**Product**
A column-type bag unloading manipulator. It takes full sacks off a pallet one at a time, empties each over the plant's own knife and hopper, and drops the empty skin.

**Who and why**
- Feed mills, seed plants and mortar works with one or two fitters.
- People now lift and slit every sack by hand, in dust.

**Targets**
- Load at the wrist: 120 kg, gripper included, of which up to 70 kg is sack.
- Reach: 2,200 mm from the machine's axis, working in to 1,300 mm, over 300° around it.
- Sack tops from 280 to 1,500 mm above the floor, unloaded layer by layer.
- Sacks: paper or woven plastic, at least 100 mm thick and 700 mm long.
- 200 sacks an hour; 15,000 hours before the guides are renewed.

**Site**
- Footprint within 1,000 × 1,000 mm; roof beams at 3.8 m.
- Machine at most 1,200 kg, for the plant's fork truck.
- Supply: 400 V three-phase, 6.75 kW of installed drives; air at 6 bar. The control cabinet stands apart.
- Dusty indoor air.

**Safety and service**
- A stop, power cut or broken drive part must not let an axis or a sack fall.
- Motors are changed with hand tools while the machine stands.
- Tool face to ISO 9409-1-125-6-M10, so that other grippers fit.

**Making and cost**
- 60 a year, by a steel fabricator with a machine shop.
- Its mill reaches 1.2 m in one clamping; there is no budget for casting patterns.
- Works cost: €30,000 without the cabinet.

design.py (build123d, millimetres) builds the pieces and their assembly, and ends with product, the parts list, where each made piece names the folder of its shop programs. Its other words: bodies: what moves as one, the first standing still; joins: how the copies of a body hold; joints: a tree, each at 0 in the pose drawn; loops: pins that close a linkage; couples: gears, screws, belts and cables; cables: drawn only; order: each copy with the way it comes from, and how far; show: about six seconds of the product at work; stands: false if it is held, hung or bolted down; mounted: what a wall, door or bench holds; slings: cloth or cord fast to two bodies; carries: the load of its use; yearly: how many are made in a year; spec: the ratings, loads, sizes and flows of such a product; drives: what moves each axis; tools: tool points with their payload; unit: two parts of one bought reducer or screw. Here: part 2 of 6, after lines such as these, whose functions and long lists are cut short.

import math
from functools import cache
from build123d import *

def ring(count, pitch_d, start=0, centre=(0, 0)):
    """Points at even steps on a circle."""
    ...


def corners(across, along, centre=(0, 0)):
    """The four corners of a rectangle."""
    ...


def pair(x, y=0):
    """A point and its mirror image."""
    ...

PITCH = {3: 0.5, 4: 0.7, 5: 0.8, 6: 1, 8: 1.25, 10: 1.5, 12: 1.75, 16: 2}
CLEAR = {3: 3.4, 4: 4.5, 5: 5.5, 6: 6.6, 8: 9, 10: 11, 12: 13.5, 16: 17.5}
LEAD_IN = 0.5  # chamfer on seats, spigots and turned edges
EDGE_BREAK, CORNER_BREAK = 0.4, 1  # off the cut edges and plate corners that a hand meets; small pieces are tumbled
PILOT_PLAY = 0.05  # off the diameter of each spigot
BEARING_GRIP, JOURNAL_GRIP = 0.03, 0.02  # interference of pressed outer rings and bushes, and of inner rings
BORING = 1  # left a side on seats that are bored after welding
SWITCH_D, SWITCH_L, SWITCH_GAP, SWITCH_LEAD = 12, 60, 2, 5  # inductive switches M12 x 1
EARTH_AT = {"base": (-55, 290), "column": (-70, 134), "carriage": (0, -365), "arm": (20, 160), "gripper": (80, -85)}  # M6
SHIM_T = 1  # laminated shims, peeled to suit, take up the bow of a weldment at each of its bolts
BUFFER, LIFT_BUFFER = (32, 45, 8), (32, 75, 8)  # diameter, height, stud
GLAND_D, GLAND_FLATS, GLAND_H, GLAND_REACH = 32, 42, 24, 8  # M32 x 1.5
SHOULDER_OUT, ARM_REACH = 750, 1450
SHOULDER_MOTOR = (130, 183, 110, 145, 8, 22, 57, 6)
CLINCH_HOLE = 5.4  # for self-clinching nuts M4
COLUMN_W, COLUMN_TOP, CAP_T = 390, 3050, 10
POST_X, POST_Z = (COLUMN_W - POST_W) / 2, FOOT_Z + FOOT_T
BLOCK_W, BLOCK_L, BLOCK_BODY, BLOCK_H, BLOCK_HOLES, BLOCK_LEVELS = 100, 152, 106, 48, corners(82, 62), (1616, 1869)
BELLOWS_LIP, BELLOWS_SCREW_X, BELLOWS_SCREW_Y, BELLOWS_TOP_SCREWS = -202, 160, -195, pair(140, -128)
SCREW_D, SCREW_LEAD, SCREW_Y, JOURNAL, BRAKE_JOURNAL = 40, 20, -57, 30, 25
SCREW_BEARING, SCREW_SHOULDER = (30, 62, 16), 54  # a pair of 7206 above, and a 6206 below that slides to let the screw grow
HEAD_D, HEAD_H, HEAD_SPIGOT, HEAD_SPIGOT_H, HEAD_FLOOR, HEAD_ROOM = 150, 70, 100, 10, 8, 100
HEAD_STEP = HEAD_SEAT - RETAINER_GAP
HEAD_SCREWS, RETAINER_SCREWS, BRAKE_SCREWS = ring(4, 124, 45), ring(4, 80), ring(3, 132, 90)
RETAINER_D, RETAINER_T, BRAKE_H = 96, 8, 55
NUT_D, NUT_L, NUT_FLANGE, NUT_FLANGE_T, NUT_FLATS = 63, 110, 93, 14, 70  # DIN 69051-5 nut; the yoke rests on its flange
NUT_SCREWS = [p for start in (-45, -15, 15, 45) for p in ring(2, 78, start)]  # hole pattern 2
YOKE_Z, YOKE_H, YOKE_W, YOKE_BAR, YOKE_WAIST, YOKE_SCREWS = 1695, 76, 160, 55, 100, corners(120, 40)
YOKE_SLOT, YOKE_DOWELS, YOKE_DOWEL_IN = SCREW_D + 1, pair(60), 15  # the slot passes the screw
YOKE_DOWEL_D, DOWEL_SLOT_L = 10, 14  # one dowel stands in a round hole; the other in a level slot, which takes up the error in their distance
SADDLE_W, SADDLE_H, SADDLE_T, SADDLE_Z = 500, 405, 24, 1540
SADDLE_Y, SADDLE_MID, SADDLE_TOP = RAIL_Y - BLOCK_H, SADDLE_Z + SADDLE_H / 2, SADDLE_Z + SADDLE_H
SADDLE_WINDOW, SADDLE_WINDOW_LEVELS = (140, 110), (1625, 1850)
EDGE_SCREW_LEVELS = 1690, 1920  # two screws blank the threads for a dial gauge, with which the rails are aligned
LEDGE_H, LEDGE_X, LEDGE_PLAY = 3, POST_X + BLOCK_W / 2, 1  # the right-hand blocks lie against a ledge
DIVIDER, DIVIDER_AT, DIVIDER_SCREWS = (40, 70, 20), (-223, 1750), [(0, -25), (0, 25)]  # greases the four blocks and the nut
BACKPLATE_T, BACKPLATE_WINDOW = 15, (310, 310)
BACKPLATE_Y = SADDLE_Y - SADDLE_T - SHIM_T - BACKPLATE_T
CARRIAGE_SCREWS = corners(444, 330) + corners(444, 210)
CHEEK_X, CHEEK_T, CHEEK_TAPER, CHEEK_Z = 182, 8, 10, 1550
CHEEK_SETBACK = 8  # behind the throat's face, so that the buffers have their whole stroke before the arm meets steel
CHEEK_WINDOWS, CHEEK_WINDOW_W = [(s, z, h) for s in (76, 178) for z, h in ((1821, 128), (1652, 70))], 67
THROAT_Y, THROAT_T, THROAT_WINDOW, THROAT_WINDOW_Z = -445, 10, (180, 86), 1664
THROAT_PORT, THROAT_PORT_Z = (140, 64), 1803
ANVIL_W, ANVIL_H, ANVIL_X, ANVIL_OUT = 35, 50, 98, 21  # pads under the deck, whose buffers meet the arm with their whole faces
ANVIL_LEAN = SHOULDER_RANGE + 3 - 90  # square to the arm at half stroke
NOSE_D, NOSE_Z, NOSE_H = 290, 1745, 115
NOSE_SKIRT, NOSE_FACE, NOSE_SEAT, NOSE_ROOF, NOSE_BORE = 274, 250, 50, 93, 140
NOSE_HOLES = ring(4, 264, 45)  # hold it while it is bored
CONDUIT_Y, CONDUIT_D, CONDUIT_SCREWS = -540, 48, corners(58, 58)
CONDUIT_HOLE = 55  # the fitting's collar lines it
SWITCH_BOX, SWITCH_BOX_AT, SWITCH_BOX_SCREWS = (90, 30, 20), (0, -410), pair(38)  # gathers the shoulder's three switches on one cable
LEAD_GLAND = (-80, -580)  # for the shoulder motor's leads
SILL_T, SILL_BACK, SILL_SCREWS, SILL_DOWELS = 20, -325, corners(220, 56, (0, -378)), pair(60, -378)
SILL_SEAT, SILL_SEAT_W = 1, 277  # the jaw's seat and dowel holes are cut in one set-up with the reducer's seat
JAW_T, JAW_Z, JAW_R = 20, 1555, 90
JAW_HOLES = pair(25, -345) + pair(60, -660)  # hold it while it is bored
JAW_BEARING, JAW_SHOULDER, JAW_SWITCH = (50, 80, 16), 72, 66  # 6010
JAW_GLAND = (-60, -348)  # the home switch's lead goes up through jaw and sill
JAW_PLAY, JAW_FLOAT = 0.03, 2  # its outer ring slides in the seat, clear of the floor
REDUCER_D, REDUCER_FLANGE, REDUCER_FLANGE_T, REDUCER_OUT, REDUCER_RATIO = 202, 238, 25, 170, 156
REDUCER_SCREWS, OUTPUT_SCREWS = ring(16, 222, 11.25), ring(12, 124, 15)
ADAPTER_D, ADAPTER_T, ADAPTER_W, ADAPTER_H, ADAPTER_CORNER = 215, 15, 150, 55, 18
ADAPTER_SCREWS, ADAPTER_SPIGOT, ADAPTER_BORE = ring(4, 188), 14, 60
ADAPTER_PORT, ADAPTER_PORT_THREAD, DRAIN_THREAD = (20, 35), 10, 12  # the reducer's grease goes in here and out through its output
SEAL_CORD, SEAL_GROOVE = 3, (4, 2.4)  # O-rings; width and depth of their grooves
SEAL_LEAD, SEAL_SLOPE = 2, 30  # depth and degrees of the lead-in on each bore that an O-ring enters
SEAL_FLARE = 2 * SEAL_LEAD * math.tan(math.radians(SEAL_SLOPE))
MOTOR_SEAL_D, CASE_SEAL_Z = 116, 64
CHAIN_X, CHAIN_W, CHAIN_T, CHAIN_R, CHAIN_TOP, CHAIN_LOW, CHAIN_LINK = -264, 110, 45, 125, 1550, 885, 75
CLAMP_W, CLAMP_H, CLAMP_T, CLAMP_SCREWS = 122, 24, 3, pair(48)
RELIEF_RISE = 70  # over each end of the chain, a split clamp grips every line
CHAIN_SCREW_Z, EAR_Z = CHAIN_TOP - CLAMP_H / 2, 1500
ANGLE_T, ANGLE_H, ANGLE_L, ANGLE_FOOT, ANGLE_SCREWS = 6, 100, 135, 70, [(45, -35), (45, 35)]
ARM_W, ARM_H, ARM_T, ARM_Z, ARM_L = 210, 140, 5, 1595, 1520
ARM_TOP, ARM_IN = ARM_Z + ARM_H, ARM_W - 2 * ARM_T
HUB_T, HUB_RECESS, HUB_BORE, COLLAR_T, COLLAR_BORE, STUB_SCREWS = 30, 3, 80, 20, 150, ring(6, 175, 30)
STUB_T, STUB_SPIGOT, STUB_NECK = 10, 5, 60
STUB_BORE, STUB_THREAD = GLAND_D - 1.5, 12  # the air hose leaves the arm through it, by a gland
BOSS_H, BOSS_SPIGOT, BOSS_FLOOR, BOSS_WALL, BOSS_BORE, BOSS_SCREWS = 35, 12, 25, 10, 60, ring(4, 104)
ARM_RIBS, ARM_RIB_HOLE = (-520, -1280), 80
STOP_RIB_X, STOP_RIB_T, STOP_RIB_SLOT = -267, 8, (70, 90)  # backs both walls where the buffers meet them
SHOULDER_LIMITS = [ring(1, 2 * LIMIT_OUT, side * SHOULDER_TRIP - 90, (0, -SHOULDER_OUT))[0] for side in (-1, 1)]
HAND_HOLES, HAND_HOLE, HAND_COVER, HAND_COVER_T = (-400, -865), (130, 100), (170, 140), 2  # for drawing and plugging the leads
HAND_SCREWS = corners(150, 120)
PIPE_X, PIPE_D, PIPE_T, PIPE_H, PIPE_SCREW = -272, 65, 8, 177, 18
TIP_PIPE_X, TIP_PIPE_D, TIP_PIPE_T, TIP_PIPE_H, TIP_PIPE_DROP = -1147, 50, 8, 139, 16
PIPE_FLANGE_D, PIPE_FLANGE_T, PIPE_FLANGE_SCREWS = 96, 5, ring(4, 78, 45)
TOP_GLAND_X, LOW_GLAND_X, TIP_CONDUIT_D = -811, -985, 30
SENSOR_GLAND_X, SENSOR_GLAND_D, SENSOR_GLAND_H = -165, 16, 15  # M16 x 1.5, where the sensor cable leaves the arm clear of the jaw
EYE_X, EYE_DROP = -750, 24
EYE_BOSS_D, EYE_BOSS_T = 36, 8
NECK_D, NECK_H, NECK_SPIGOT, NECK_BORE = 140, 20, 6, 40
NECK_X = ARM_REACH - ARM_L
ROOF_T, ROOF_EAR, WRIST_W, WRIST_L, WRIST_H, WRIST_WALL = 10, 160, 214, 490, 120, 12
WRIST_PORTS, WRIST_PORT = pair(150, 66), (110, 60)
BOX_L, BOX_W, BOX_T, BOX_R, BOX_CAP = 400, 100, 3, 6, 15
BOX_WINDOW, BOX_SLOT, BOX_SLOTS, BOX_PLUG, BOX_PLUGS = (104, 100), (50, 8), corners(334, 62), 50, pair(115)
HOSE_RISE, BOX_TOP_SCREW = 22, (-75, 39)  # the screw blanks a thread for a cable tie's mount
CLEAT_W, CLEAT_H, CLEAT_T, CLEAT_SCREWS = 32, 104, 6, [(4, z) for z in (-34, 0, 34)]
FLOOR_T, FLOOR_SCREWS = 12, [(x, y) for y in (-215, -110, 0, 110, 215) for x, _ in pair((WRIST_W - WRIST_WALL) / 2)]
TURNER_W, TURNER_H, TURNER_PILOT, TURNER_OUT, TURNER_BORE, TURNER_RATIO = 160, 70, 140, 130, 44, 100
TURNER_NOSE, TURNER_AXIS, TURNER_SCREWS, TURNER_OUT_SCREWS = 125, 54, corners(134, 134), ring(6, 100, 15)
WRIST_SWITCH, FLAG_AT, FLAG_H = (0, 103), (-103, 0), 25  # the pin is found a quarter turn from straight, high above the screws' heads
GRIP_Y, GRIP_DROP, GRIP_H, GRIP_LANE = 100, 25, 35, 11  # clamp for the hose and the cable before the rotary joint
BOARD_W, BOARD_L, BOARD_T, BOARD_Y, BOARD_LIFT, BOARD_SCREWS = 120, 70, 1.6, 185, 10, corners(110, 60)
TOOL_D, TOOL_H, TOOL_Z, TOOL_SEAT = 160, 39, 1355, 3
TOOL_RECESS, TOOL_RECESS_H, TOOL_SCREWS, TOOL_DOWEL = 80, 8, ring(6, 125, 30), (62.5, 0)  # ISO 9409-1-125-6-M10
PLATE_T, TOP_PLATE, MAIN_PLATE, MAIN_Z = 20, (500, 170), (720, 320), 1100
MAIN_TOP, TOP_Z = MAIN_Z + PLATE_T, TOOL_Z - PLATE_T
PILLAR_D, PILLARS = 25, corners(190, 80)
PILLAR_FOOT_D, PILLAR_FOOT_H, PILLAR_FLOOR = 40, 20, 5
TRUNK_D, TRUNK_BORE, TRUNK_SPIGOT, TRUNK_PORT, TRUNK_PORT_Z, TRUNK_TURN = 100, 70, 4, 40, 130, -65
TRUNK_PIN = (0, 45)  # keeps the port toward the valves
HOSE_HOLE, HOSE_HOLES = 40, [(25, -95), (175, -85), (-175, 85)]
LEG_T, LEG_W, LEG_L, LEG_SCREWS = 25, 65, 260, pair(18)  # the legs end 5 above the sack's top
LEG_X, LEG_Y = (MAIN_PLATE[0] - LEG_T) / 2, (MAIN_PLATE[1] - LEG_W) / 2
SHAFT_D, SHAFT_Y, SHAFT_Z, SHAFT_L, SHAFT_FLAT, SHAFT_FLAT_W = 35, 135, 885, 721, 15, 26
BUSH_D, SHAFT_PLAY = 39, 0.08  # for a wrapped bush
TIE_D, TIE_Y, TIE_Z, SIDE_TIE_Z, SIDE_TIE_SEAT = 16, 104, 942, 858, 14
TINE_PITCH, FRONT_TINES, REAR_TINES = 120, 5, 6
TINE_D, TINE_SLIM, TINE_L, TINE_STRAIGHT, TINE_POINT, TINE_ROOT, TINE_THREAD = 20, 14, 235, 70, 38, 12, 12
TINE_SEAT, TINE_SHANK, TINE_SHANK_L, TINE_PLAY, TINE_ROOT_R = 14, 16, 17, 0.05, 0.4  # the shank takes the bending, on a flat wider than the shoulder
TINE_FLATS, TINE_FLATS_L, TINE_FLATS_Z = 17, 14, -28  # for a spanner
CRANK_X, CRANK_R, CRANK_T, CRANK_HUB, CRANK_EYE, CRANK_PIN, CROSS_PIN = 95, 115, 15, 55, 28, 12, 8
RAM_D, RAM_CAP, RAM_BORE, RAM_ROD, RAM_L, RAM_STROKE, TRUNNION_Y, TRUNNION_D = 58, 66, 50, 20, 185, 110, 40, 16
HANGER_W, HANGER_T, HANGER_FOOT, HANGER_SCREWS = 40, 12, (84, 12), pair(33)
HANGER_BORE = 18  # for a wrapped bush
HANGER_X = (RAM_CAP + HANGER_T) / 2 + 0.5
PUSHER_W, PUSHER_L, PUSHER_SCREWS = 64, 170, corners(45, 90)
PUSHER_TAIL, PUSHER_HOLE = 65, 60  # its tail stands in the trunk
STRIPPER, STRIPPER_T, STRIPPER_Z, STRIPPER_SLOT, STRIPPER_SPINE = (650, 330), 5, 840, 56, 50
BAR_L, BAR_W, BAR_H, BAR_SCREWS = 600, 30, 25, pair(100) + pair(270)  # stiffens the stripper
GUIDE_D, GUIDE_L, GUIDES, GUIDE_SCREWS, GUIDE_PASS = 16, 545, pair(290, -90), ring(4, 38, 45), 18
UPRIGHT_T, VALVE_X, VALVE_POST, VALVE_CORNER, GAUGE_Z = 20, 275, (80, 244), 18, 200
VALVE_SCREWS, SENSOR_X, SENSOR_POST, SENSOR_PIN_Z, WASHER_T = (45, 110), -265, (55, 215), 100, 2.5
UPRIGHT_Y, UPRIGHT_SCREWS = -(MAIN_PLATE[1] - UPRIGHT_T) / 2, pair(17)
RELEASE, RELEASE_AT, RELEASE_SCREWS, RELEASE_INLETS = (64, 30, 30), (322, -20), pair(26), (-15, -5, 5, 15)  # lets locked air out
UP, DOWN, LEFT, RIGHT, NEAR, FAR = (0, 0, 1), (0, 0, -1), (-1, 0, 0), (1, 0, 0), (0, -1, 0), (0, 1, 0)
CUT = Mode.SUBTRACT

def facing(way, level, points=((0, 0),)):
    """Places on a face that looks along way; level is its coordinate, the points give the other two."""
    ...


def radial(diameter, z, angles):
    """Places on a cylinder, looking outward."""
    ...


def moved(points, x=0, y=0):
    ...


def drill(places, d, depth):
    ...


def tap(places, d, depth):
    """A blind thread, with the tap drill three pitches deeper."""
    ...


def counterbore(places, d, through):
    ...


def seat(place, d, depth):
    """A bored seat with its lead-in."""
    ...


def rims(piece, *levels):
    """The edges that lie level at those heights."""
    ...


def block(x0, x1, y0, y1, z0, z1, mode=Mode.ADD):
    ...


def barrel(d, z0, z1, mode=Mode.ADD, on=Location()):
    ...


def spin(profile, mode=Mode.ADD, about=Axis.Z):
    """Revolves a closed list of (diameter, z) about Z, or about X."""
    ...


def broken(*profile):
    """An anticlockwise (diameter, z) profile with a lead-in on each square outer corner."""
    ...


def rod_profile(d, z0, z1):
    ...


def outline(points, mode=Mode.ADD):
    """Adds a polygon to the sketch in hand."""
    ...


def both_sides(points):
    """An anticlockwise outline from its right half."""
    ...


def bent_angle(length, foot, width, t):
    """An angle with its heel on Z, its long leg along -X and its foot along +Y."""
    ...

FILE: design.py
@cache
def make_chain_angle():
    with BuildPart() as angle:
        add(bent_angle(ANGLE_L, ANGLE_FOOT, ANGLE_H, ANGLE_T))
        drill(facing(RIGHT, 0, ANGLE_SCREWS), CLEAR[5], ANGLE_T)
        drill(facing(NEAR, 0, [p for z, _ in pair(RELIEF_RISE / 2) for p in moved(CLAMP_SCREWS, CHAIN_X + COLUMN_W / 2, z)]), 6, ANGLE_T)
    return angle.part


@cache
def make_chain_clamp():
    with BuildPart() as clamp:
        block(-CLAMP_W / 2, CLAMP_W / 2, -CLAMP_H / 2, CLAMP_H / 2, -CHAIN_T, CLAMP_T)
        block(CLAMP_T - CLAMP_W / 2, CLAMP_W / 2 - CLAMP_T, -CLAMP_H / 2, CLAMP_H / 2, -CHAIN_T, 0, CUT)
        for level, radius in ((0, CLAMP_T), (CLAMP_T, 2 * CLAMP_T)):
            fillet(clamp.edges().filter_by(Axis.Y).filter_by_position(Axis.Z, level - 0.1, level + 0.1), radius)
        drill(facing(UP, CLAMP_T, CLAMP_SCREWS), CLEAR[6], CLAMP_T)
    return clamp.part


HEAD_PROFILE = broken(
    (SCREW_SHOULDER, -HEAD_SPIGOT_H), (HEAD_SPIGOT, -HEAD_SPIGOT_H), (HEAD_SPIGOT, 0),
    (HEAD_D, 0), (HEAD_D, HEAD_H), (HEAD_ROOM, HEAD_H), (HEAD_ROOM, HEAD_STEP),
    (SCREW_BEARING[1], HEAD_STEP), (SCREW_BEARING[1], HEAD_FLOOR), (SCREW_SHOULDER, HEAD_FLOOR))


@cache
def make_bearing_head():
    with BuildPart() as head:
        spin(HEAD_PROFILE)
        tap(facing(DOWN, 0, HEAD_SCREWS), 8, 20)
        tap(facing(UP, HEAD_STEP, RETAINER_SCREWS), 5, 12)
        tap(facing(UP, HEAD_H, BRAKE_SCREWS), 6, 14)
    return head.part


@cache
def make_retainer():
    with BuildPart() as retainer:
        with BuildSketch():
            Circle(RETAINER_D / 2)
            Circle(SCREW_SHOULDER / 2, mode=CUT)
        extrude(amount=RETAINER_T)
        drill(facing(UP, RETAINER_T, RETAINER_SCREWS), CLEAR[5], RETAINER_T)
    return retainer.part


YOKE_FRONT, YOKE_DOWEL_DEPTH = SADDLE_Y - SCREW_Y, YOKE_DOWEL_IN + 2
DOWEL_HOLE, DOWEL_SLOT = [Plane((x, YOKE_FRONT, YOKE_H / 2), x_dir=RIGHT, z_dir=NEAR) for x, _ in YOKE_DOWELS]


def yoke_plan():
    with BuildSketch() as plan:
        outline(both_sides([(YOKE_W / 2, YOKE_FRONT), (YOKE_W / 2, YOKE_FRONT + YOKE_BAR),
                            (YOKE_WAIST / 2, YOKE_FRONT + YOKE_BAR), (YOKE_WAIST / 2, YOKE_WAIST / 2)]))
        fillet(plan.vertices().filter_by(lambda v: abs(v.X) < YOKE_W / 2), 14)
    return plan.sketch


def dowel_slot():
    with BuildSketch(DOWEL_SLOT) as slot:
        SlotOverall(DOWEL_SLOT_L, YOKE_DOWEL_D)
    return slot.sketch


@cache
def make_nut_yoke():
    with BuildPart() as yoke:
        extrude(yoke_plan(), YOKE_H)
        seat(Rot(180, 0, 0), NUT_D, YOKE_H)
        block(-YOKE_SLOT / 2, YOKE_SLOT / 2, 0, YOKE_WAIST / 2, 0, YOKE_H, CUT)
        tap(facing(DOWN, 0, NUT_SCREWS), 8, 20)
        seat(DOWEL_HOLE.location, YOKE_DOWEL_D, YOKE_DOWEL_DEPTH)
        extrude(dowel_slot(), -YOKE_DOWEL_DEPTH, mode=CUT)
        chamfer(yoke.edges(Select.LAST).group_by(Axis.Y)[0], LEAD_IN)
        tap(facing(NEAR, YOKE_FRONT, moved(YOKE_SCREWS, 0, YOKE_H / 2)), 10, 25)
    return yoke.part


# ---------------------------------------------------------------- carriage

SADDLE_BLOCK_SCREWS = [p for x, _ in pair(POST_X) for z in BLOCK_LEVELS for p in moved(BLOCK_HOLES, x, z - SADDLE_MID)]
SADDLE_YOKE_SCREWS = moved(YOKE_SCREWS, 0, YOKE_Z + YOKE_H / 2 - SADDLE_MID)
SADDLE_YOKE_DOWELS = moved(YOKE_DOWELS, 0, YOKE_Z + YOKE_H / 2 - SADDLE_MID)
SADDLE_DIVIDER = DIVIDER_AT[0], DIVIDER_AT[1] - SADDLE_MID
EDGE_SCREWS = facing(RIGHT, SADDLE_W / 2, [(z - SADDLE_MID, SADDLE_T / 2) for z in EDGE_SCREW_LEVELS])
CARRIAGE_DOWELS = pair(222)


@cache
def make_saddle():
    with BuildPart() as saddle:
        with BuildSketch(Plane.XY.offset(-LEDGE_H)) as plan:
            Rectangle(SADDLE_W, SADDLE_H)
            chamfer(plan.vertices(), CORNER_BREAK)
            with Locations(*[(0, z - SADDLE_MID) for z in SADDLE_WINDOW_LEVELS]):
                RectangleRounded(*SADDLE_WINDOW, 20, mode=CUT)
        extrude(amount=SADDLE_T + LEDGE_H)
        chamfer([edge for face in saddle.faces().filter_by(Plane.XY) for edge in face.outer_wire().edges()], EDGE_BREAK)
        block(-LEDGE_X - LEDGE_PLAY, LEDGE_X, -SADDLE_H / 2, SADDLE_H / 2, -LEDGE_H, 0, CUT)  # one milled seat for the blocks and the yoke
        counterbore(facing(UP, SADDLE_T, SADDLE_BLOCK_SCREWS + SADDLE_YOKE_SCREWS), 10, SADDLE_T)
        for points, d in ((CARRIAGE_SCREWS, 12), (CARRIAGE_DOWELS, 8), (SADDLE_YOKE_DOWELS, YOKE_DOWEL_D), (moved(DIVIDER_SCREWS, *SADDLE_DIVIDER), 5)):
            drill(facing(UP, SADDLE_T, points), d, SADDLE_T + LEDGE_H)
        for mouth in facing(DOWN, -LEDGE_H, CARRIAGE_SCREWS):  # these threads lie open at the back, and are countersunk there
            seat(mouth, 12, LEDGE_H)
        tap(EDGE_SCREWS, 5, 10)
    return saddle.part


@cache
def make_carriage_plate():
    with BuildPart() as plate:
        with BuildSketch():
            RectangleRounded(SADDLE_W, SADDLE_H, CORNER_BREAK)
            RectangleRounded(*BACKPLATE_WINDOW, 30, mode=CUT)
            with Locations((CHAIN_X, EAR_Z - SADDLE_MID)):  # the ear carries the cable chain and its strain relief
                RectangleRounded(CLAMP_W + 6, CHAIN_TOP + RELIEF_RISE - EAR_Z + 5, CORNER_BREAK, align=(Align.CENTER, Align.MIN))
        extrude(amount=BACKPLATE_T)
        chamfer(rims(plate, 0, BACKPLATE_T), EDGE_BREAK)
        drill(facing(UP, BACKPLATE_T, CARRIAGE_SCREWS), CLEAR[12], BACKPLATE_T)
        drill(facing(UP, BACKPLATE_T, CARRIAGE_DOWELS), 8, BACKPLATE_T)
        for rise in (0, RELIEF_RISE):
            drill(facing(UP, BACKPLATE_T, moved(CLAMP_SCREWS, CHAIN_X, CHAIN_SCREW_Z + rise - SADDLE_MID)), 6, BACKPLATE_T)
        for way in (NEAR, FAR):
            tap(facing(way, way[1] * SADDLE_H / 2, pair(BELLOWS_SCREW_X, BACKPLATE_Y + BACKPLATE_T - BELLOWS_SCREW_Y)), 4, 10)
    return plate.part


def between_cheeks(y):
    """The point of the right cheek's inner face at y."""
    return CHEEK_X - (BACKPLATE_Y - y) * math.tan(math.radians(CHEEK_TAPER)), y


@cache
def make_cheek():
    fork = (BACKPLATE_Y - THROAT_Y) / math.cos(math.radians(CHEEK_TAPER))
    aside, ahead, _ = Vector(CHEEK_X, BACKPLATE_Y + SHOULDER_OUT).rotate(Axis.Z, CHEEK_TAPER)
    nose = ahead - math.sqrt((NOSE_D / 2) ** 2 - aside ** 2)
    with BuildPart() as cheek:
        with BuildSketch():
            outline([(0, CHEEK_Z), (fork - CHEEK_SETBACK, CHEEK_Z), (fork - CHEEK_SETBACK, NOSE_Z), (nose, NOSE_Z),
                     (nose, NOSE_Z + NOSE_H), (fork + 25, SADDLE_TOP), (0, SADDLE_TOP)])
            for along, z, height in CHEEK_WINDOWS:
                with Locations((along, z)):
                    RectangleRounded(CHEEK_WINDOW_W, height, 14, mode=CUT)
        extrude(amount=CHEEK_T)
        chamfer(rims(cheek, 0, CHEEK_T).filter_by_position(Axis.X, 1, nose - 1), EDGE_BREAK)  # both welded ends stay square
    return cheek.part


@cache
def make_throat():
    half = between_cheeks(THROAT_Y)[0]
    with BuildPart() as throat:
        with BuildSketch():
            outline(both_sides([(half, JAW_Z + JAW_T + SILL_SEAT), (half, SADDLE_TOP - CHEEK_T)]))
            for z, size in ((THROAT_WINDOW_Z, THROAT_WINDOW), (THROAT_PORT_Z, THROAT_PORT)):
                with Locations((0, z)):
                    RectangleRounded(*size, 14, mode=CUT)
        extrude(amount=THROAT_T)
        windows = [edge for face in throat.faces().filter_by(Plane.XY) for wire in face.inner_wires() for edge in wire.edges()]
        sides = rims(throat, THROAT_T).sort_by(Axis.X)  # stand proud of the cheeks under the nose
        chamfer([*windows, sides[0], sides[-1]], EDGE_BREAK)
    return throat.part


ANVIL_L = ANVIL_OUT / math.cos(math.radians(ANVIL_LEAN))


@cache
def make_buffer_pad():
    """Flat bar with its face on z = 0, and a mitred foot that is short on +X."""
    with BuildPart() as pad:
        slant = ANVIL_W / 2 * math.tan(math.radians(ANVIL_LEAN))
        with BuildSketch(Plane.XZ):
            outline([(-ANVIL_W / 2, 0), (-ANVIL_W / 2, -ANVIL_L - slant), (ANVIL_W / 2, slant - ANVIL_L), (ANVIL_W / 2, 0)])
        extrude(amount=ANVIL_H / 2, both=True)
        tap(facing(UP, 0), BUFFER[2], 10)
    return pad.part


@cache
def make_carriage_top():
    with BuildPart() as top:
        with BuildSketch():
            outline(both_sides([between_cheeks(THROAT_Y), between_cheeks(BACKPLATE_Y)]))
        extrude(amount=CHEEK_T)
        chamfer(rims(top, CHEEK_T).sort_by(Axis.Y)[0], EDGE_BREAK)  # its other three sides are welded
    return top.part


def deck_plate():
    """A plate between the cheeks, from the throat to the nose."""
    with BuildSketch() as plan:
        outline(both_sides([between_cheeks(NOSE_D / 4 - SHOULDER_OUT), between_cheeks(THROAT_Y)]))
        with Locations((0, -SHOULDER_OUT)):
            Circle(NOSE_D / 2, mode=CUT)
    extrude(plan.sketch, CHEEK_T)


@cache
def make_deck():
    with BuildPart() as deck:
        deck_plate()
        drill(facing(UP, CHEEK_T, [(0, CONDUIT_Y)]), CONDUIT_HOLE, CHEEK_T)
        drill(facing(UP, CHEEK_T, moved(CONDUIT_SCREWS, 0, CONDUIT_Y)), 5, CHEEK_T)
        drill(facing(UP, CHEEK_T, [LEAD_GLAND]), GLAND_D, CHEEK_T)
    return deck.part


@cache
def make_lower_deck():
    with BuildPart() as deck:
        deck_plate()
        drill(facing(UP, CHEEK_T, SHOULDER_LIMITS), SWITCH_D, CHEEK_T)
    return deck.part


@cache
def make_sill():
    with BuildPart() as sill:
        with BuildSketch():
            outline(both_sides([between_cheeks(THROAT_Y + THROAT_T), between_cheeks(SILL_BACK)]))
        extrude(amount=SILL_T)
        block(-SILL_SEAT_W / 2, SILL_SEAT_W / 2, THROAT_Y, SILL_BACK, 0, SILL_SEAT, CUT)
        drill(facing(UP, SILL_T, SILL_SCREWS), 12, SILL_T)
        drill(facing(UP, SILL_T, SILL_DOWELS), 8, SILL_T)
        drill(facing(UP, SILL_T, [EARTH_AT["carriage"]]), 6, SILL_T)
        drill(facing(UP, SILL_T, [JAW_GLAND]), SENSOR_GLAND_D, SILL_T)
        tap(facing(UP, SILL_T, moved(SWITCH_BOX_SCREWS, *SWITCH_BOX_AT)), 5, 12)
    return sill.part


NOSE_PROFILE = broken(
    (NOSE_SKIRT, 0), (NOSE_D, 0), (NOSE_D, NOSE_H), (NOSE_BORE + SEAL_FLARE, NOSE_H), (NOSE_BORE, NOSE_H - SEAL_LEAD), (NOSE_BORE, NOSE_ROOF),
    (REDUCER_D - 2 * BORING, NOSE_ROOF), (REDUCER_D - 2 * BORING, NOSE_SEAT - BORING), (NOSE_SKIRT, NOSE_SEAT - BORING))


@cache
def make_nose():
    with BuildPart() as nose:
        spin(NOSE_PROFILE)
        drill(facing(DOWN, NOSE_SEAT - BORING), NOSE_FACE, BORING)
        spin([(0, NOSE_SEAT), (REDUCER_D + SEAL_FLARE, NOSE_SEAT), (REDUCER_D, NOSE_SEAT + SEAL_LEAD), (REDUCER_D, NOSE_ROOF), (0, NOSE_ROOF)], CUT)
        tap(facing(DOWN, NOSE_SEAT, REDUCER_SCREWS), 8, 18)
        tap(facing(UP, NOSE_H, ADAPTER_SCREWS), 8, 12)  # blind, over the grease
        drill(facing(UP, NOSE_H, NOSE_HOLES), CLEAR[6], NOSE_H)
    return nose.part


JAW_SWITCH_AT, JAW_SEAT = (0, JAW_SWITCH - SHOULDER_OUT), JAW_BEARING[1] + JAW_PLAY


@cache
def make_jaw():
    half = between_cheeks(THROAT_Y)[0] - 2
    with BuildPart() as jaw:
        with BuildSketch():
            with BuildLine():
                Polyline((JAW_R, -SHOULDER_OUT), *both_sides([(half, THROAT_Y), (half, SILL_BACK)]), (-JAW_R, -SHOULDER_OUT))
                CenterArc((0, -SHOULDER_OUT), JAW_R, 180, 180)
            make_face()
        extrude(amount=JAW_T, dir=UP)
        seat(Pos(0, -SHOULDER_OUT, JAW_T), JAW_SEAT, JAW_BEARING[2] + JAW_FLOAT)
        drill(facing(UP, JAW_T, [(0, -SHOULDER_OUT)]), JAW_SHOULDER, JAW_T)
        drill(facing(UP, JAW_T, SILL_SCREWS), CLEAR[12], JAW_T)
        drill(facing(UP, JAW_T, SILL_DOWELS), 8, JAW_T)
        drill(facing(UP, JAW_T, [JAW_SWITCH_AT]), SWITCH_D, JAW_T)
        drill(facing(UP, JAW_T, JAW_HOLES), CLEAR[8], JAW_T)
        drill(facing(UP, JAW_T, [JAW_GLAND]), SENSOR_GLAND_D, JAW_T)
    return jaw.part


ADAPTER_PROFILE = broken(
    (ADAPTER_BORE, -ADAPTER_SPIGOT), (NOSE_BORE - PILOT_PLAY, -ADAPTER_SPIGOT), (NOSE_BORE - PILOT_PLAY, 0),
    (ADAPTER_D, 0), (ADAPTER_D, ADAPTER_T), (ADAPTER_D - 20, ADAPTER_T), (ADAPTER_D - 20, ADAPTER_H),
    (SHOULDER_MOTOR[2], ADAPTER_H), (SHOULDER_MOTOR[2], ADAPTER_H - 6), (ADAPTER_BORE, ADAPTER_H - 6))
ADAPTER_BLOCK = both_sides([(ADAPTER_W / 2 - ADAPTER_CORNER, -ADAPTER_W / 2), (ADAPTER_W / 2, ADAPTER_CORNER - ADAPTER_W / 2),
                            (ADAPTER_W / 2, ADAPTER_W / 2 - ADAPTER_CORNER), (ADAPTER_W / 2 - ADAPTER_CORNER, ADAPTER_W / 2)])
SEAL_D, SEAL_Z = NOSE_BORE - 2 * SEAL_GROOVE[1], -ADAPTER_SPIGOT / 2
CASE_SEAL_D, MOTOR_SEAL_Z = REDUCER_D - 2 * SEAL_GROOVE[1], ADAPTER_H - SEAL_GROOVE[1]
ADAPTER_PORTS = facing(LEFT, -ADAPTER_W / 2, [ADAPTER_PORT]) + facing(FAR, ADAPTER_W / 2, [ADAPTER_PORT])  # filler and vent


def seal_groove(floor_d, z):
    """An O-ring's groove round a spigot."""
    low, high, out = z - SEAL_GROOVE[0] / 2, z + SEAL_GROOVE[0] / 2, floor_d + 2 * SEAL_GROOVE[1]
    spin([(floor_d, low), (out, low), (out, high), (floor_d, high)], CUT)


@cache
def make_motor_adapter():
    with BuildPart() as adapter:
        spin(ADAPTER_PROFILE)
        seal_groove(SEAL_D, SEAL_Z)
        with BuildSketch(Plane.XY.offset(MOTOR_SEAL_Z)):
            Circle(MOTOR_SEAL_D / 2 + SEAL_GROOVE[0])
            Circle(MOTOR_SEAL_D / 2, mode=CUT)
        extrude(amount=SEAL_GROOVE[1], mode=CUT)
        with BuildSketch(Plane.XY.offset(ADAPTER_T)):
            Circle(ADAPTER_D / 2)
            outline(ADAPTER_BLOCK, CUT)
        extrude(amount=ADAPTER_H, mode=CUT)
        chamfer(rims(adapter, ADAPTER_H).filter_by(GeomType.LINE), EDGE_BREAK)
        drill(facing(UP, ADAPTER_T, ADAPTER_SCREWS), CLEAR[8], ADAPTER_T)
        tap(facing(UP, ADAPTER_H, ring(4, SHOULDER_MOTOR[3], 45)), 8, 20)
        drill(ADAPTER_PORTS, 6, ADAPTER_PORT_THREAD)
        drill(ADAPTER_PORTS, 6 - PITCH[6], ADAPTER_W / 2)
    return adapter.part


# ---------------------------------------------------------------- arm


@cache
def make_arm_wall():
    """One side of the arm, with one of its round ends."""
    with BuildPart() as wall:
        with BuildSketch():
            with Locations((-ARM_L / 2, 0)):
                Circle(ARM_W / 2)
                Circle(ARM_IN / 2, mode=CUT)
            Rectangle(ARM_L, ARM_W, mode=CUT)
            with Locations((0, (ARM_T - ARM_W) / 2)):
                Rectangle(ARM_L, ARM_T)
        extrude(amount=ARM_H)
        chamfer(rims(wall, 0, ARM_H).filter_by(lambda edge: min(abs(v.Y) for v in edge.vertices()) > ARM_W / 2 - 1), EDGE_BREAK)
    return wall.part


SKIN_HORN = 35  # the skins stop this short of the hubs' centres

@cache
def make_top_skin():
    with BuildPart() as skin:
        with BuildSketch():
            with Locations((-SKIN_HORN, 0)):
                Rectangle(ARM_L - SKIN_HORN, ARM_IN, align=(Align.MAX, Align.CENTER))
            with Locations((-ARM_L, 0)):
                Circle(ARM_IN / 2)
            Circle(ARM_IN / 2, mode=CUT)
            for x, d in ((PIPE_X, PIPE_D - 2 * PIPE_T), (TIP_PIPE_X, TIP_PIPE_D + 1)):
                with Locations((x, 0)):
                    Circle(d / 2, mode=CUT)
        extrude(amount=ARM_T)
        drill(facing(UP, ARM_T, moved(PIPE_FLANGE_SCREWS, TIP_PIPE_X)), 5, ARM_T)
        drill(facing(UP, ARM_T, [(TOP_GLAND_X, 0)]), GLAND_D, ARM_T)
    return skin.part


@cache
def make_bottom_skin():
    with BuildPart() as skin:
        with BuildSketch():
            with Locations((-ARM_L / 2, 0)):
                Rectangle(ARM_L - 2 * SKIN_HORN, ARM_IN)
            for x, d in ((0, ARM_IN), (-ARM_L, ARM_IN), (TIP_PIPE_X, TIP_PIPE_D + 1)):
                with Locations((x, 0)):
                    Circle(d / 2, mode=CUT)
            with Locations(*[(x, 0) for x in HAND_HOLES]):
                RectangleRounded(*HAND_HOLE, 20, mode=CUT)
        extrude(amount=ARM_T)
        drill(facing(UP, ARM_T, [(EYE_X, 0)]), CLEAR[8], ARM_T)
        drill(facing(UP, ARM_T, [(LOW_GLAND_X, 0)]), GLAND_D, ARM_T)
        drill(facing(UP, ARM_T, [(SENSOR_GLAND_X, 0)]), SENSOR_GLAND_D, ARM_T)
        drill(facing(UP, ARM_T, [p for x in HAND_HOLES for p in moved(HAND_SCREWS, x)]), 5, ARM_T)
    return skin.part


@cache
def make_arm_cover():
    with BuildPart() as cover:
        with BuildSketch():
            RectangleRounded(*HAND_COVER, 10)
        extrude(amount=HAND_COVER_T)
        drill(facing(UP, HAND_COVER_T, HAND_SCREWS), CLEAR[5], HAND_COVER_T)
    return cover.part


@cache
def make_eye_boss():
    with BuildPart() as boss:
        with BuildSketch():
            Circle(EYE_BOSS_D / 2)
        extrude(amount=EYE_BOSS_T)
        drill(facing(UP, EYE_BOSS_T), 8, EYE_BOSS_T)
    return boss.part


@cache
def make_arm_rib():
    with BuildPart() as rib:
        with BuildSketch() as plate:
            Rectangle(ARM_IN, ARM_H - 2 * ARM_T)
            chamfer(plate.vertices(), 10)
            Circle(ARM_RIB_HOLE / 2, mode=CUT)
        extrude(amount=ARM_T)
    return rib.part


@cache
def make_stop_rib():
    """Its slot is open at the top, under the standpipe."""
    width, depth = STOP_RIB_SLOT
    with BuildPart() as rib:
        with BuildSketch() as plate:
            Rectangle(ARM_IN, ARM_H - 2 * ARM_T)
            chamfer(plate.vertices(), 3)
            with Locations((0, ARM_H / 2 - ARM_T)):
                SlotOverall(2 * depth, width, rotation=90, mode=CUT)
        extrude(amount=STOP_RIB_T)
    return rib.part


HUB_PROFILE = broken((HUB_BORE, 0), (ARM_IN, 0), (ARM_IN, HUB_T), (HUB_BORE, HUB_T))
COLLAR_PROFILE = broken((COLLAR_BORE - 2 * BORING, 0), (ARM_IN, 0), (ARM_IN, COLLAR_T), (COLLAR_BORE - 2 * BORING, COLLAR_T))
BOSS_PROFILE = broken(
    (BOSS_BORE - 2 * BORING, 0), (ARM_W, 0), (ARM_W, BOSS_H), (ARM_IN, BOSS_H), (ARM_IN, BOSS_H + BOSS_SPIGOT),
    (ARM_IN - 2 * BOSS_WALL, BOSS_H + BOSS_SPIGOT), (ARM_IN - 2 * BOSS_WALL, BOSS_FLOOR), (BOSS_BORE - 2 * BORING, BOSS_FLOOR))
STUB_NECK_Z, STUB_JOURNAL = JAW_Z + JAW_T - ARM_Z, JAW_BEARING[0] + JOURNAL_GRIP
STUB_END = STUB_NECK_Z - JAW_BEARING[2]
STUB_PROFILE = broken(
    (STUB_BORE, STUB_END), (STUB_JOURNAL, STUB_END), (STUB_JOURNAL, STUB_NECK_Z),
    (STUB_NECK, STUB_NECK_Z), (STUB_NECK, -STUB_T), (ARM_W, -STUB_T), (ARM_W, 0), (COLLAR_BORE - PILOT_PLAY, 0),
    (COLLAR_BORE - PILOT_PLAY, STUB_SPIGOT), (STUB_BORE, STUB_SPIGOT))


@cache
def make_root_hub():
    with BuildPart() as hub:
        spin(HUB_PROFILE)
        seat(Pos(0, 0, HUB_T), REDUCER_OUT, HUB_RECESS)
        drill(facing(UP, HUB_T, OUTPUT_SCREWS), CLEAR[10], HUB_T)
    return hub.part


@cache
def make_root_collar():
    with BuildPart() as collar:
        spin(COLLAR_PROFILE)
        seat(Rot(180, 0, 0), COLLAR_BORE, COLLAR_T)
        drill(facing(UP, COLLAR_T, STUB_SCREWS), 8, COLLAR_T)
    return collar.part


@cache
def make_tip_boss():
    with BuildPart() as boss:
        spin(BOSS_PROFILE)
        seat(Rot(180, 0, 0), BOSS_BORE, BOSS_FLOOR)
        drill(facing(DOWN, 0, BOSS_SCREWS), 12, BOSS_FLOOR)
    return boss.part


@cache
def make_stub():
    with BuildPart() as stub:
        spin(STUB_PROFILE)
        drill(facing(DOWN, STUB_END), GLAND_D, STUB_THREAD)
        drill(facing(DOWN, -STUB_T, STUB_SCREWS), CLEAR[8], STUB_T)
        drill(facing(DOWN, -STUB_T, [(JAW_SWITCH, 0)]), 14, STUB_T + STUB_SPIGOT)  # the home switch finds this hole
    return stub.part


@cache
def make_standpipe():
    with BuildPart() as pipe:
        with BuildSketch():
            Circle(PIPE_D / 2)
            Circle(PIPE_D / 2 - PIPE_T, mode=CUT)
        extrude(amount=PIPE_H)
        drill(radial(PIPE_D, PIPE_H - PIPE_SCREW, (0, 180)), 8, 2 * PIPE_T)
    return pipe.part


@cache
def make_pipe_collar():
    with BuildPart() as collar:
        with BuildSketch():
            Circle(PIPE_FLANGE_D / 2)
            Circle(PIPE_D / 2 + 0.1, mode=CUT)
        extrude(amount=PIPE_FLANGE_T)
    return collar.part


@cache
def make_tip_pipe():
    with BuildPart() as pipe:
        with BuildSketch(Plane.XY.offset(-ARM_H - TIP_PIPE_DROP)):
            Circle(TIP_PIPE_D / 2)
            Circle(TIP_PIPE_D / 2 - TIP_PIPE_T, mode=CUT)
        extrude(amount=TIP_PIPE_DROP + ARM_H + TIP_PIPE_H)
        drill(radial(TIP_PIPE_D, TIP_PIPE_H - PIPE_SCREW, (0, 180)), 6, 2 * TIP_PIPE_T)
    return pipe.part


@cache
def make_pipe_flange():
    with BuildPart() as flange:
        with BuildSketch():
            Circle(PIPE_FLANGE_D / 2)
            Circle(TIP_PIPE_D / 2 + 0.1, mode=CUT)
        extrude(amount=PIPE_FLANGE_T)
        drill(facing(UP, PIPE_FLANGE_T, PIPE_FLANGE_SCREWS), CLEAR[5], PIPE_FLANGE_T)
    return flange.part


# ---------------------------------------------------------------- wrist

NECK_PROFILE = broken(
    (NECK_BORE, -NECK_SPIGOT), (BOSS_BORE - PILOT_PLAY, -NECK_SPIGOT), (BOSS_BORE - PILOT_PLAY, 0), (NECK_D, 0), (NECK_D, NECK_H),
    (BOSS_BORE - PILOT_PLAY, NECK_H), (BOSS_BORE - PILOT_PLAY, NECK_H + NECK_SPIGOT), (NECK_BORE, NECK_H + NECK_SPIGOT))


@cache
def make_neck():
    with BuildPart() as neck:
        spin(NECK_PROFILE)
        drill(facing(UP, NECK_H, BOSS_SCREWS), CLEAR[12], NECK_H)
    return neck.part


@cache
def make_wrist_roof():
    with BuildPart() as roof:
        with BuildSketch():
            RectangleRounded(WRIST_W, WRIST_L, 3)
            with Locations((NECK_X, 0)):
                Circle(ROOF_EAR / 2)
        extrude(amount=ROOF_T)
        chamfer(rims(roof, 0, ROOF_T), EDGE_BREAK)
        seat(Pos(NECK_X, 0, ROOF_T), BOSS_BORE, ROOF_T)
        drill(facing(UP, ROOF_T, moved(BOSS_SCREWS, NECK_X)), CLEAR[12], ROOF_T)
        drill(facing(UP, ROOF_T, [(0, GRIP_Y), EARTH_AT["arm"]]), 6, ROOF_T)
    return roof.part


@cache
def make_wrist_wall():
    with BuildPart() as wall:
        with BuildSketch():
            Rectangle(WRIST_L, WRIST_H, align=(Align.CENTER, Align.MIN))
            with Locations(*WRIST_PORTS):
                RectangleRounded(*WRIST_PORT, 20, mode=CUT)
        extrude(amount=WRIST_WALL)
        tap(facing(NEAR, 0, [(y, WRIST_WALL / 2) for x, y in FLOOR_SCREWS if x > 0]), 6, 16)
    return wall.part


@cache
def make_cleat():
    with BuildPart() as cleat:
        with BuildSketch() as plate:
            Rectangle(CLEAT_W, CLEAT_H)
            fillet(plate.vertices().group_by(Axis.X)[-1], 10)
        extrude(amount=CLEAT_T)
        drill(facing(UP, CLEAT_T, CLEAT_SCREWS), CLEAR[6], CLEAT_T)
    return cleat.part


BOX_SCREWS = [p for x, z in moved(CLEAT_SCREWS, (WRIST_W + CLEAT_W) / 2) for p in pair(x, z)]


@cache
def make_wrist_box():
    with BuildPart() as box:
        with BuildSketch(Plane.YZ):
            RectangleRounded(BOX_W, WRIST_H, BOX_R)
            RectangleRounded(BOX_W - 2 * BOX_T, WRIST_H - 2 * BOX_T, BOX_R - BOX_T, mode=CUT)
        extrude(amount=BOX_L / 2, both=True)
        with BuildSketch(Plane.XZ.offset(BOX_W / 2)):
            RectangleRounded(*BOX_WINDOW, 6)
            with Locations(*BOX_SLOTS):
                SlotOverall(*BOX_SLOT)
        extrude(amount=-BOX_T, mode=CUT)
        drill(facing(NEAR, -BOX_W / 2, BOX_SCREWS), CLEAR[6], BOX_T)
        drill(facing(DOWN, -WRIST_H / 2, BOX_PLUGS), BOX_PLUG, BOX_T)
        drill(facing(UP, WRIST_H / 2, [BOX_TOP_SCREW]), 4, BOX_T)
    return box.part


@cache
def make_wrist_floor():
    with BuildPart() as floor:
        with BuildSketch():
            RectangleRounded(WRIST_W, WRIST_L - 2, 6)
        extrude(amount=FLOOR_T)
        chamfer(rims(floor, 0, FLOOR_T), EDGE_BREAK)
        seat(Pos(0, 0, FLOOR_T), TURNER_PILOT, FLOOR_T)
        drill(facing(UP, FLOOR_T, FLOOR_SCREWS), CLEAR[6], FLOOR_T)
        drill(facing(UP, FLOOR_T, TURNER_SCREWS), CLEAR[8], FLOOR_T)
        drill(facing(UP, FLOOR_T, moved(BOARD_SCREWS, 0, BOARD_Y)), 3, FLOOR_T)
        drill(facing(UP, FLOOR_T, [WRIST_SWITCH]), SWITCH_D, FLOOR_T)
    return floor.part


@cache
def make_board():
    with BuildPart() as board:
        with BuildSketch():
            Rectangle(BOARD_W, BOARD_L)
        extrude(amount=BOARD_T)
        drill(facing(UP, BOARD_T, BOARD_SCREWS), 3.2, BOARD_T)
    return board.part


TOOL_PROFILE = broken(
    (TOOL_RECESS, 0), (TOOL_D, 0), (TOOL_D, TOOL_H), (TURNER_OUT, TOOL_H), (TURNER_OUT, TOOL_H - TOOL_SEAT),
    (TURNER_BORE, TOOL_H - TOOL_SEAT), (TURNER_BORE, TOOL_RECESS_H), (TOOL_RECESS, TOOL_RECESS_H))


@cache
def make_tool_flange():
    with BuildPart() as flange:
        spin(TOOL_PROFILE)
        counterbore(facing(DOWN, 0, TURNER_OUT_SCREWS), 8, TOOL_H)
        tap(facing(DOWN, 0, TOOL_SCREWS), 10, 23)
        drill(facing(DOWN, 0, [TOOL_DOWEL]), 10, 16)
    return flange.part


# ---------------------------------------------------------------- gripper


@cache
def make_top_plate():
    with BuildPart() as plate:
        with BuildSketch():
            Rectangle(*TOP_PLATE)
        extrude(amount=PLATE_T)
        chamfer(rims(plate, 0, PLATE_T), EDGE_BREAK)
        seat(Rot(180, 0, 0), TOOL_RECESS, PLATE_T)
        drill(facing(UP, PLATE_T, TOOL_SCREWS + PILLARS), CLEAR[10], PLATE_T)
        drill(facing(UP, PLATE_T, [TOOL_DOWEL]), 10, PLATE_T)
        drill(facing(UP, PLATE_T, [FLAG_AT]), 12, PLATE_T)
    return plate.part


TRUNK_L = TOP_Z - MAIN_TOP
TRUNK_END = TRUNK_L + PLATE_T + TOOL_RECESS_H - 2
TRUNK_PROFILE = broken(
    (TRUNK_BORE, -TRUNK_SPIGOT), (TOOL_RECESS - PILOT_PLAY, -TRUNK_SPIGOT), (TOOL_RECESS - PILOT_PLAY, 0), (TRUNK_D, 0),
    (TRUNK_D, TRUNK_L), (TOOL_RECESS - PILOT_PLAY, TRUNK_L), (TOOL_RECESS - PILOT_PLAY, TRUNK_END), (TRUNK_BORE, TRUNK_END))


@cache
def make_trunk():
    with BuildPart() as trunk:
        spin(TRUNK_PROFILE)
        drill(facing(RIGHT, TRUNK_D / 2, [(0, TRUNK_PORT_Z)]), TRUNK_PORT, TRUNK_D / 2)
        drill([Rot(0, 0, -TRUNK_TURN) * facing(DOWN, 0, [TRUNK_PIN])[0]], 4.2, 10)
    return trunk.part


PILLAR_L, PILLAR_SEAT = TRUNK_L - PILLAR_FLOOR, PILLAR_D + 0.3
PILLAR_PROFILE = rod_profile(PILLAR_D, 0, PILLAR_L)
PILLAR_FOOT_PROFILE = broken((CLEAR[12], 0), (PILLAR_FOOT_D, 0), (PILLAR_FOOT_D, PILLAR_FOOT_H), (PILLAR_SEAT, PILLAR_FOOT_H),
                             (PILLAR_SEAT, PILLAR_FLOOR), (CLEAR[12], PILLAR_FLOOR))


@cache
def make_pillar():
    with BuildPart() as pillar:
        spin(PILLAR_PROFILE)
        tap(facing(DOWN, 0) + facing(UP, PILLAR_L), 10, 28)
    return pillar.part


@cache
def make_pillar_foot():
    with BuildPart() as foot:
        spin(PILLAR_FOOT_PROFILE)
    return foot.part


LEGS = corners(2 * LEG_X, 2 * LEG_Y)
MAIN_LEG_SCREWS = [(x, y + step) for x, y in LEGS for step, _ in LEG_SCREWS]
HANGERS = [(side * CRANK_X + step, side * TRUNNION_Y) for side in (-1, 1) for step in (-HANGER_X, HANGER_X)]
MAIN_HANGER_SCREWS = [(x, y + step) for x, y in HANGERS for step, _ in HANGER_SCREWS]
MAIN_UPRIGHT_SCREWS = moved(UPRIGHT_SCREWS, SENSOR_X, UPRIGHT_Y) + moved(UPRIGHT_SCREWS, VALVE_X, UPRIGHT_Y)
MAIN_GUIDE_SCREWS = [p for guide in GUIDES for p in moved(GUIDE_SCREWS, *guide)]


@cache
def make_main_plate():
    with BuildPart() as plate:
        with BuildSketch() as plan:
            Rectangle(*MAIN_PLATE)
            chamfer(plan.vertices(), CORNER_BREAK)
            with Locations(*HOSE_HOLES):
                Circle(HOSE_HOLE / 2, mode=CUT)
        extrude(amount=PLATE_T)
        chamfer(rims(plate, 0, PLATE_T), EDGE_BREAK)
        seat(Pos(0, 0, PLATE_T), TOOL_RECESS, TRUNK_SPIGOT + 1)
        drill(facing(UP, PLATE_T), PUSHER_HOLE, PLATE_T)
        drill(facing(UP, PLATE_T, [EARTH_AT["gripper"]]), 6, PLATE_T)
        for points, d in ((PILLARS, CLEAR[10]), (MAIN_LEG_SCREWS + MAIN_UPRIGHT_SCREWS, CLEAR[8]), (MAIN_HANGER_SCREWS, 6),
                          (PUSHER_SCREWS, 8), (MAIN_GUIDE_SCREWS + moved(RELEASE_SCREWS, *RELEASE_AT) + [TRUNK_PIN], 4),
                          (GUIDES, GUIDE_PASS)):
            drill(facing(UP, PLATE_T, points), d, PLATE_T)
    return plate.part


SIDE_TIE_SCREW = (SIDE_TIE_SEAT - LEG_W) / 2, LEG_T / 2


@cache
def make_leg():
    """Lies flat, its outer edge toward +X and its top on Y = 0."""
    with BuildPart() as leg:
        with BuildSketch():
            Rectangle(LEG_W, LEG_L, align=(Align.CENTER, Align.MAX))
        extrude(amount=LEG_T)
        seat(Pos(SHAFT_Y - LEG_Y, SHAFT_Z - MAIN_Z, LEG_T), BUSH_D, LEG_T)
        drill(facing(UP, LEG_T, [(TIE_Y - LEG_Y, TIE_Z - MAIN_Z)]), CLEAR[8], LEG_T)
        tap(facing(FAR, 0, moved(LEG_SCREWS, 0, LEG_T / 2)), 8, 20)
        drill(facing(LEFT, -LEG_W / 2, [(SIDE_TIE_Z - MAIN_Z, LEG_T / 2)]), TIE_D + 0.5, SIDE_TIE_SEAT)
        drill(facing(NEAR, -LEG_L, [SIDE_TIE_SCREW]), 6, LEG_L + SIDE_TIE_Z - MAIN_Z)
    return leg.part


TIE_L = 2 * LEG_X - LEG_T
SIDE_TIE_L = 2 * (LEG_Y + SIDE_TIE_SEAT - 1) - LEG_W
SIDE_TIE_PROFILE, GUIDE_PROFILE = rod_profile(TIE_D, 0, SIDE_TIE_L), rod_profile(GUIDE_D, 0, GUIDE_L)


@cache
def make_tie_rod():
    with BuildPart() as rod:
        barrel(TIE_D, 0, TIE_L)
        tap(facing(DOWN, 0) + facing(UP, TIE_L), 8, 20)
    return rod.part


@cache
def make_side_tie():
    with BuildPart() as rod:
        spin(SIDE_TIE_PROFILE)
    return rod.part


SHAFT_PROFILE = rod_profile(SHAFT_D - SHAFT_PLAY, -SHAFT_L / 2, SHAFT_L / 2)


def tine_places(count):
    return [TINE_PITCH * (k - (count - 1) / 2) for k in range(count)]


def tine_shaft(count, crank_x):
    """A shaft along X with two flats and a stepped hole for each tine."""
    spin(SHAFT_PROFILE, about=Axis.X)
    for x in tine_places(count):
        for z in (SHAFT_FLAT, -TINE_SEAT - SHAFT_D):
            block(x - SHAFT_FLAT_W / 2, x + SHAFT_FLAT_W / 2, -SHAFT_D, SHAFT_D, z, z + SHAFT_D, CUT)
        seat(facing(DOWN, -TINE_SEAT, [(x, 0)])[0], TINE_SHANK, TINE_SHANK_L + 1)
    drill(facing(UP, SHAFT_D / 2, [(x, 0) for x in tine_places(count)]), TINE_ROOT + 0.2, SHAFT_D)
    drill(facing(NEAR, -SHAFT_D / 2, [(crank_x, 0)]), CROSS_PIN, SHAFT_D)
    tap(facing(LEFT, -SHAFT_L / 2) + facing(RIGHT, SHAFT_L / 2), 10, 22)


@cache
def make_front_shaft():
    with BuildPart() as shaft:
        tine_shaft(FRONT_TINES, -CRANK_X)
    return shaft.part


@cache
def make_rear_shaft():
    with BuildPart() as shaft:
        tine_shaft(REAR_TINES, CRANK_X)
    return shaft.part


TINE_TOP = SHAFT_FLAT + TINE_THREAD
TINE_PROFILE = [(0, -TINE_L), (1, -TINE_L), (TINE_SLIM, TINE_POINT - TINE_L), (TINE_D, -TINE_STRAIGHT), (TINE_D, -TINE_SEAT),
                (TINE_SHANK - TINE_PLAY, -TINE_SEAT), (TINE_SHANK - TINE_PLAY, TINE_SHANK_L - TINE_SEAT - LEAD_IN),
                (TINE_SHANK - TINE_PLAY - 2 * LEAD_IN, TINE_SHANK_L - TINE_SEAT), (TINE_ROOT, TINE_SHANK_L - TINE_SEAT),
                (TINE_ROOT, TINE_TOP - 1.2), (TINE_ROOT - 2.4, TINE_TOP), (0, TINE_TOP)]


@cache
def make_tine():
    with BuildPart() as tine:
        spin(TINE_PROFILE)
        fillet(tine.edges().filter_by_position(Axis.Z, -TINE_SEAT - 0.1, 0.1 - TINE_SEAT).sort_by(SortBy.LENGTH)[0], TINE_ROOT_R)
        with Locations(*[(x, 0, TINE_FLATS_Z) for x, _ in pair((TINE_FLATS + TINE_D) / 2)]):
            Box(TINE_D, TINE_D, TINE_FLATS_L, mode=CUT)
    return tine.part


@cache
def make_crank():
    lean = math.asin((CRANK_HUB - CRANK_EYE) / 2 / CRANK_R)
    with BuildPart() as crank:
        with BuildSketch():
            Circle(CRANK_HUB / 2)
            with Locations((0, CRANK_R)):
                Circle(CRANK_EYE / 2)
            outline(both_sides([(d / 2 * math.cos(lean), y + d / 2 * math.sin(lean)) for d, y in ((CRANK_HUB, 0), (CRANK_EYE, CRANK_R))]))
        extrude(amount=CRANK_T)
        seat(Pos(0, 0, CRANK_T), SHAFT_D, CRANK_T)
        drill(facing(UP, CRANK_T, [(0, CRANK_R)]), CRANK_PIN, CRANK_T)
        drill(facing(RIGHT, CRANK_HUB / 2, [(0, CRANK_T / 2)]), CROSS_PIN, CRANK_HUB)
        drill(facing(LEFT, -CRANK_EYE, [(CRANK_R, CRANK_T / 2)]), 5, CRANK_EYE)  # for the pin's set screw
    return crank.part


RAM_Z = SHAFT_Z + CRANK_R


@cache
def make_hanger():
    with BuildPart() as hanger:
        with BuildSketch() as face:
            Circle(HANGER_W / 2)
            Rectangle(HANGER_W, MAIN_Z - RAM_Z, align=(Align.CENTER, Align.MIN))
            with Locations((0, MAIN_Z - RAM_Z)):
                Rectangle(*HANGER_FOOT, align=(Align.CENTER, Align.MAX))
            fillet(face.vertices().filter_by(lambda v: v.Y > 1 and abs(v.X) < HANGER_W / 2 + 1), 7)
        extrude(amount=HANGER_T)
        seat(Pos(0, 0, HANGER_T), HANGER_BORE, HANGER_T)
        drill(facing(FAR, MAIN_Z - RAM_Z, moved(HANGER_SCREWS, 0, HANGER_T / 2)), CLEAR[6], HANGER_FOOT[1])
    return hanger.part


@cache
def make_stripper():
    slot = STRIPPER[1] - STRIPPER_SPINE
    with BuildPart() as stripper:
        with BuildSketch() as comb:
            Rectangle(*STRIPPER)
            for side, count in ((-1, FRONT_TINES), (1, REAR_TINES)):
                with Locations(*[(x, side * STRIPPER[1] / 2) for x in tine_places(count)]):
                    SlotOverall(slot, STRIPPER_SLOT, rotation=90, mode=CUT)
            fillet(comb.vertices().filter_by(lambda v: abs(v.Y) > STRIPPER[1] / 2 - 1), 22)
        extrude(amount=STRIPPER_T)
        chamfer(rims(stripper, 0, STRIPPER_T), EDGE_BREAK)
        drill(facing(UP, STRIPPER_T), CLEAR[10], STRIPPER_T)
        drill(facing(UP, STRIPPER_T, GUIDES + BAR_SCREWS), CLEAR[8], STRIPPER_T)
    return stripper.part


@cache
def make_stripper_bar():
    with BuildPart() as bar:
        with BuildSketch():
            Rectangle(BAR_L, BAR_W)
        extrude(amount=BAR_H)
        drill(facing(UP, BAR_H), CLEAR[10], BAR_H)
        drill(facing(UP, BAR_H, BAR_SCREWS), 8, BAR_H)
    return bar.part


@cache
def make_guide_rod():
    with BuildPart() as rod:
        spin(GUIDE_PROFILE)
        tap(facing(DOWN, 0), 8, 20)
    return rod.part


def upright(size, corner):
    """A flat post with clipped top corners, tapped in its foot."""
    with BuildSketch() as face:
        Rectangle(*size, align=(Align.CENTER, Align.MIN))
        chamfer(face.vertices().group_by(Axis.Y)[-1], corner)
    extrude(face.sketch, UPRIGHT_T)
    tap(facing(NEAR, 0, moved(UPRIGHT_SCREWS, 0, UPRIGHT_T / 2)), 8, 20)


@cache
def make_valve_post():
    with BuildPart() as post:
        upright(VALVE_POST, VALVE_CORNER)
        drill(facing(UP, UPRIGHT_T, [(0, GAUGE_Z)]), 10, UPRIGHT_T)
        tap(facing(RIGHT, VALVE_POST[0] / 2, [(z, UPRIGHT_T / 2) for z in VALVE_SCREWS]), 5, 14)
    return post.part


@cache
def make_sensor_post():
    with BuildPart() as post:
        upright(SENSOR_POST, VALVE_CORNER / 2)
        drill(facing(UP, UPRIGHT_T, [(0, SENSOR_PIN_Z)]), 12, UPRIGHT_T)
    return post.part


# ---------------------------------------------------------------- bought parts, to their catalogue sizes

HEADS = {"ISO4762": {3: (5.5, 3), 4: (7, 4), 5: (8.5, 5), 6: (10, 6), 8: (13, 8), 10: (16, 10), 12: (18, 12), 16: (24, 16)},
         "ISO7380": {4: (7.6, 2.2), 5: (9.5, 2.75), 6: (10.5, 3.3), 8: (14, 4.4), 10: (17.5, 5.5)}}
NUTS = {"ISO4032 M12": (18, 10.8), "ISO4032 M16": (24, 14.8), "ISO4035 M12x1": (18, 6), "ISO4035 M16x1.5": (24, 8), "DIN1587 M12": (18, 9.6),
        "ISO7040 M6": (10, 5.2), "ISO7040 M12": (18, 10.8)}  # across flats, height of the hexagon
WASHERS = {8: (8.4, 1.6), 12: (13, WASHER_T)}  # bore, thickness


def hexagon(flats, z0, z1, mode=Mode.ADD):
    with BuildSketch(Plane.XY.offset(z0)) as section:
        RegularPolygon(flats / 2, 6, major_radius=False)
    extrude(section.sketch, z1 - z0, mode=mode)


def slab(width, length, radius, z0, z1, mode=Mode.ADD):
    with BuildSketch(Plane.XY.offset(z0)) as section:
        RectangleRounded(width, length, radius)
    extrude(section.sketch, z1 - z0, mode=mode)


@cache
def make_standard(name):
    """A screw, nut, washer or dowel, by its name in the standard."""
    kind, size = name.split()
    d, *rest = [float(v) for v in size.lstrip("M").split("x")]
    with BuildPart() as part:
        if name in NUTS:
            flats, high = NUTS[name]
            hexagon(flats, 0, high)
            if kind == "ISO7040":
                spin([(d, high), (0.94 * flats, high), (0.8 * flats, high + 0.3 * d), (d, high + 0.3 * d)])
            if kind == "DIN1587":
                barrel(17.1, 9.6, 15.45)
                with Locations((0, 0, 15.45)):
                    Sphere(8.55, arc_size1=0, align=(Align.CENTER, Align.CENTER, Align.MIN))
            barrel(d, 0, 14.4 if kind == "DIN1587" else high, CUT)
        elif kind == "CLINCH":
            spin([(d, -0.9), (CLINCH_HOLE, -0.9), (CLINCH_HOLE, 0), (7.9, 0), (7.9, 2), (d, 2)])
        elif kind == "ISO7089":
            bore, thick = WASHERS[d]
            spin([(bore, 0), (2 * d, 0), (2 * d, thick), (bore, thick)])
        elif kind == "ISO2338":
            tip, length = d / 10, rest[0]
            spin([(0, 0), (d - 2 * tip, 0), (d, tip), (d, length - tip), (d - 2 * tip, length), (0, length)])
        else:
            tip, length = min(0.6, 0.12 * d), rest[0]
            head, high = HEADS.get(kind, {}).get(d, (d, 0))
            crown = {"ISO4762": [(head, 0), (head, 0.9 * high), (head - 0.2 * high, high)],
                     "ISO7380": [(head, 0), (head, 0.15 * high), (0.87 * head, 0.45 * high), (0.45 * head, high)]}.get(kind, [])
            spin([(0, -length), (d - 2 * tip, -length), (d, tip - length), (d, 0), *crown, (0, high)])
            if kind == "ISO4017":
                hexagon(1.5 * d, 0, 0.625 * d)
            elif kind != "ROD":
                hexagon({"ISO4762": 0.8, "ISO7380": 0.42, "ISO4026": 0.5}[kind] * d, high - 0.55 * (high or d), high, CUT)
    return part.part


@cache
def make_shaft_washer():
    with BuildPart() as washer:
        spin([(11, 0), (45, 0), (45, 3), (11, 3)])
    return washer.part


@cache
def make_shim(d):
    with BuildPart() as shim:
        spin([(d + 1, 0), (2.5 * d, 0), (2.5 * d, SHIM_T), (d + 1, SHIM_T)])
    return shim.part
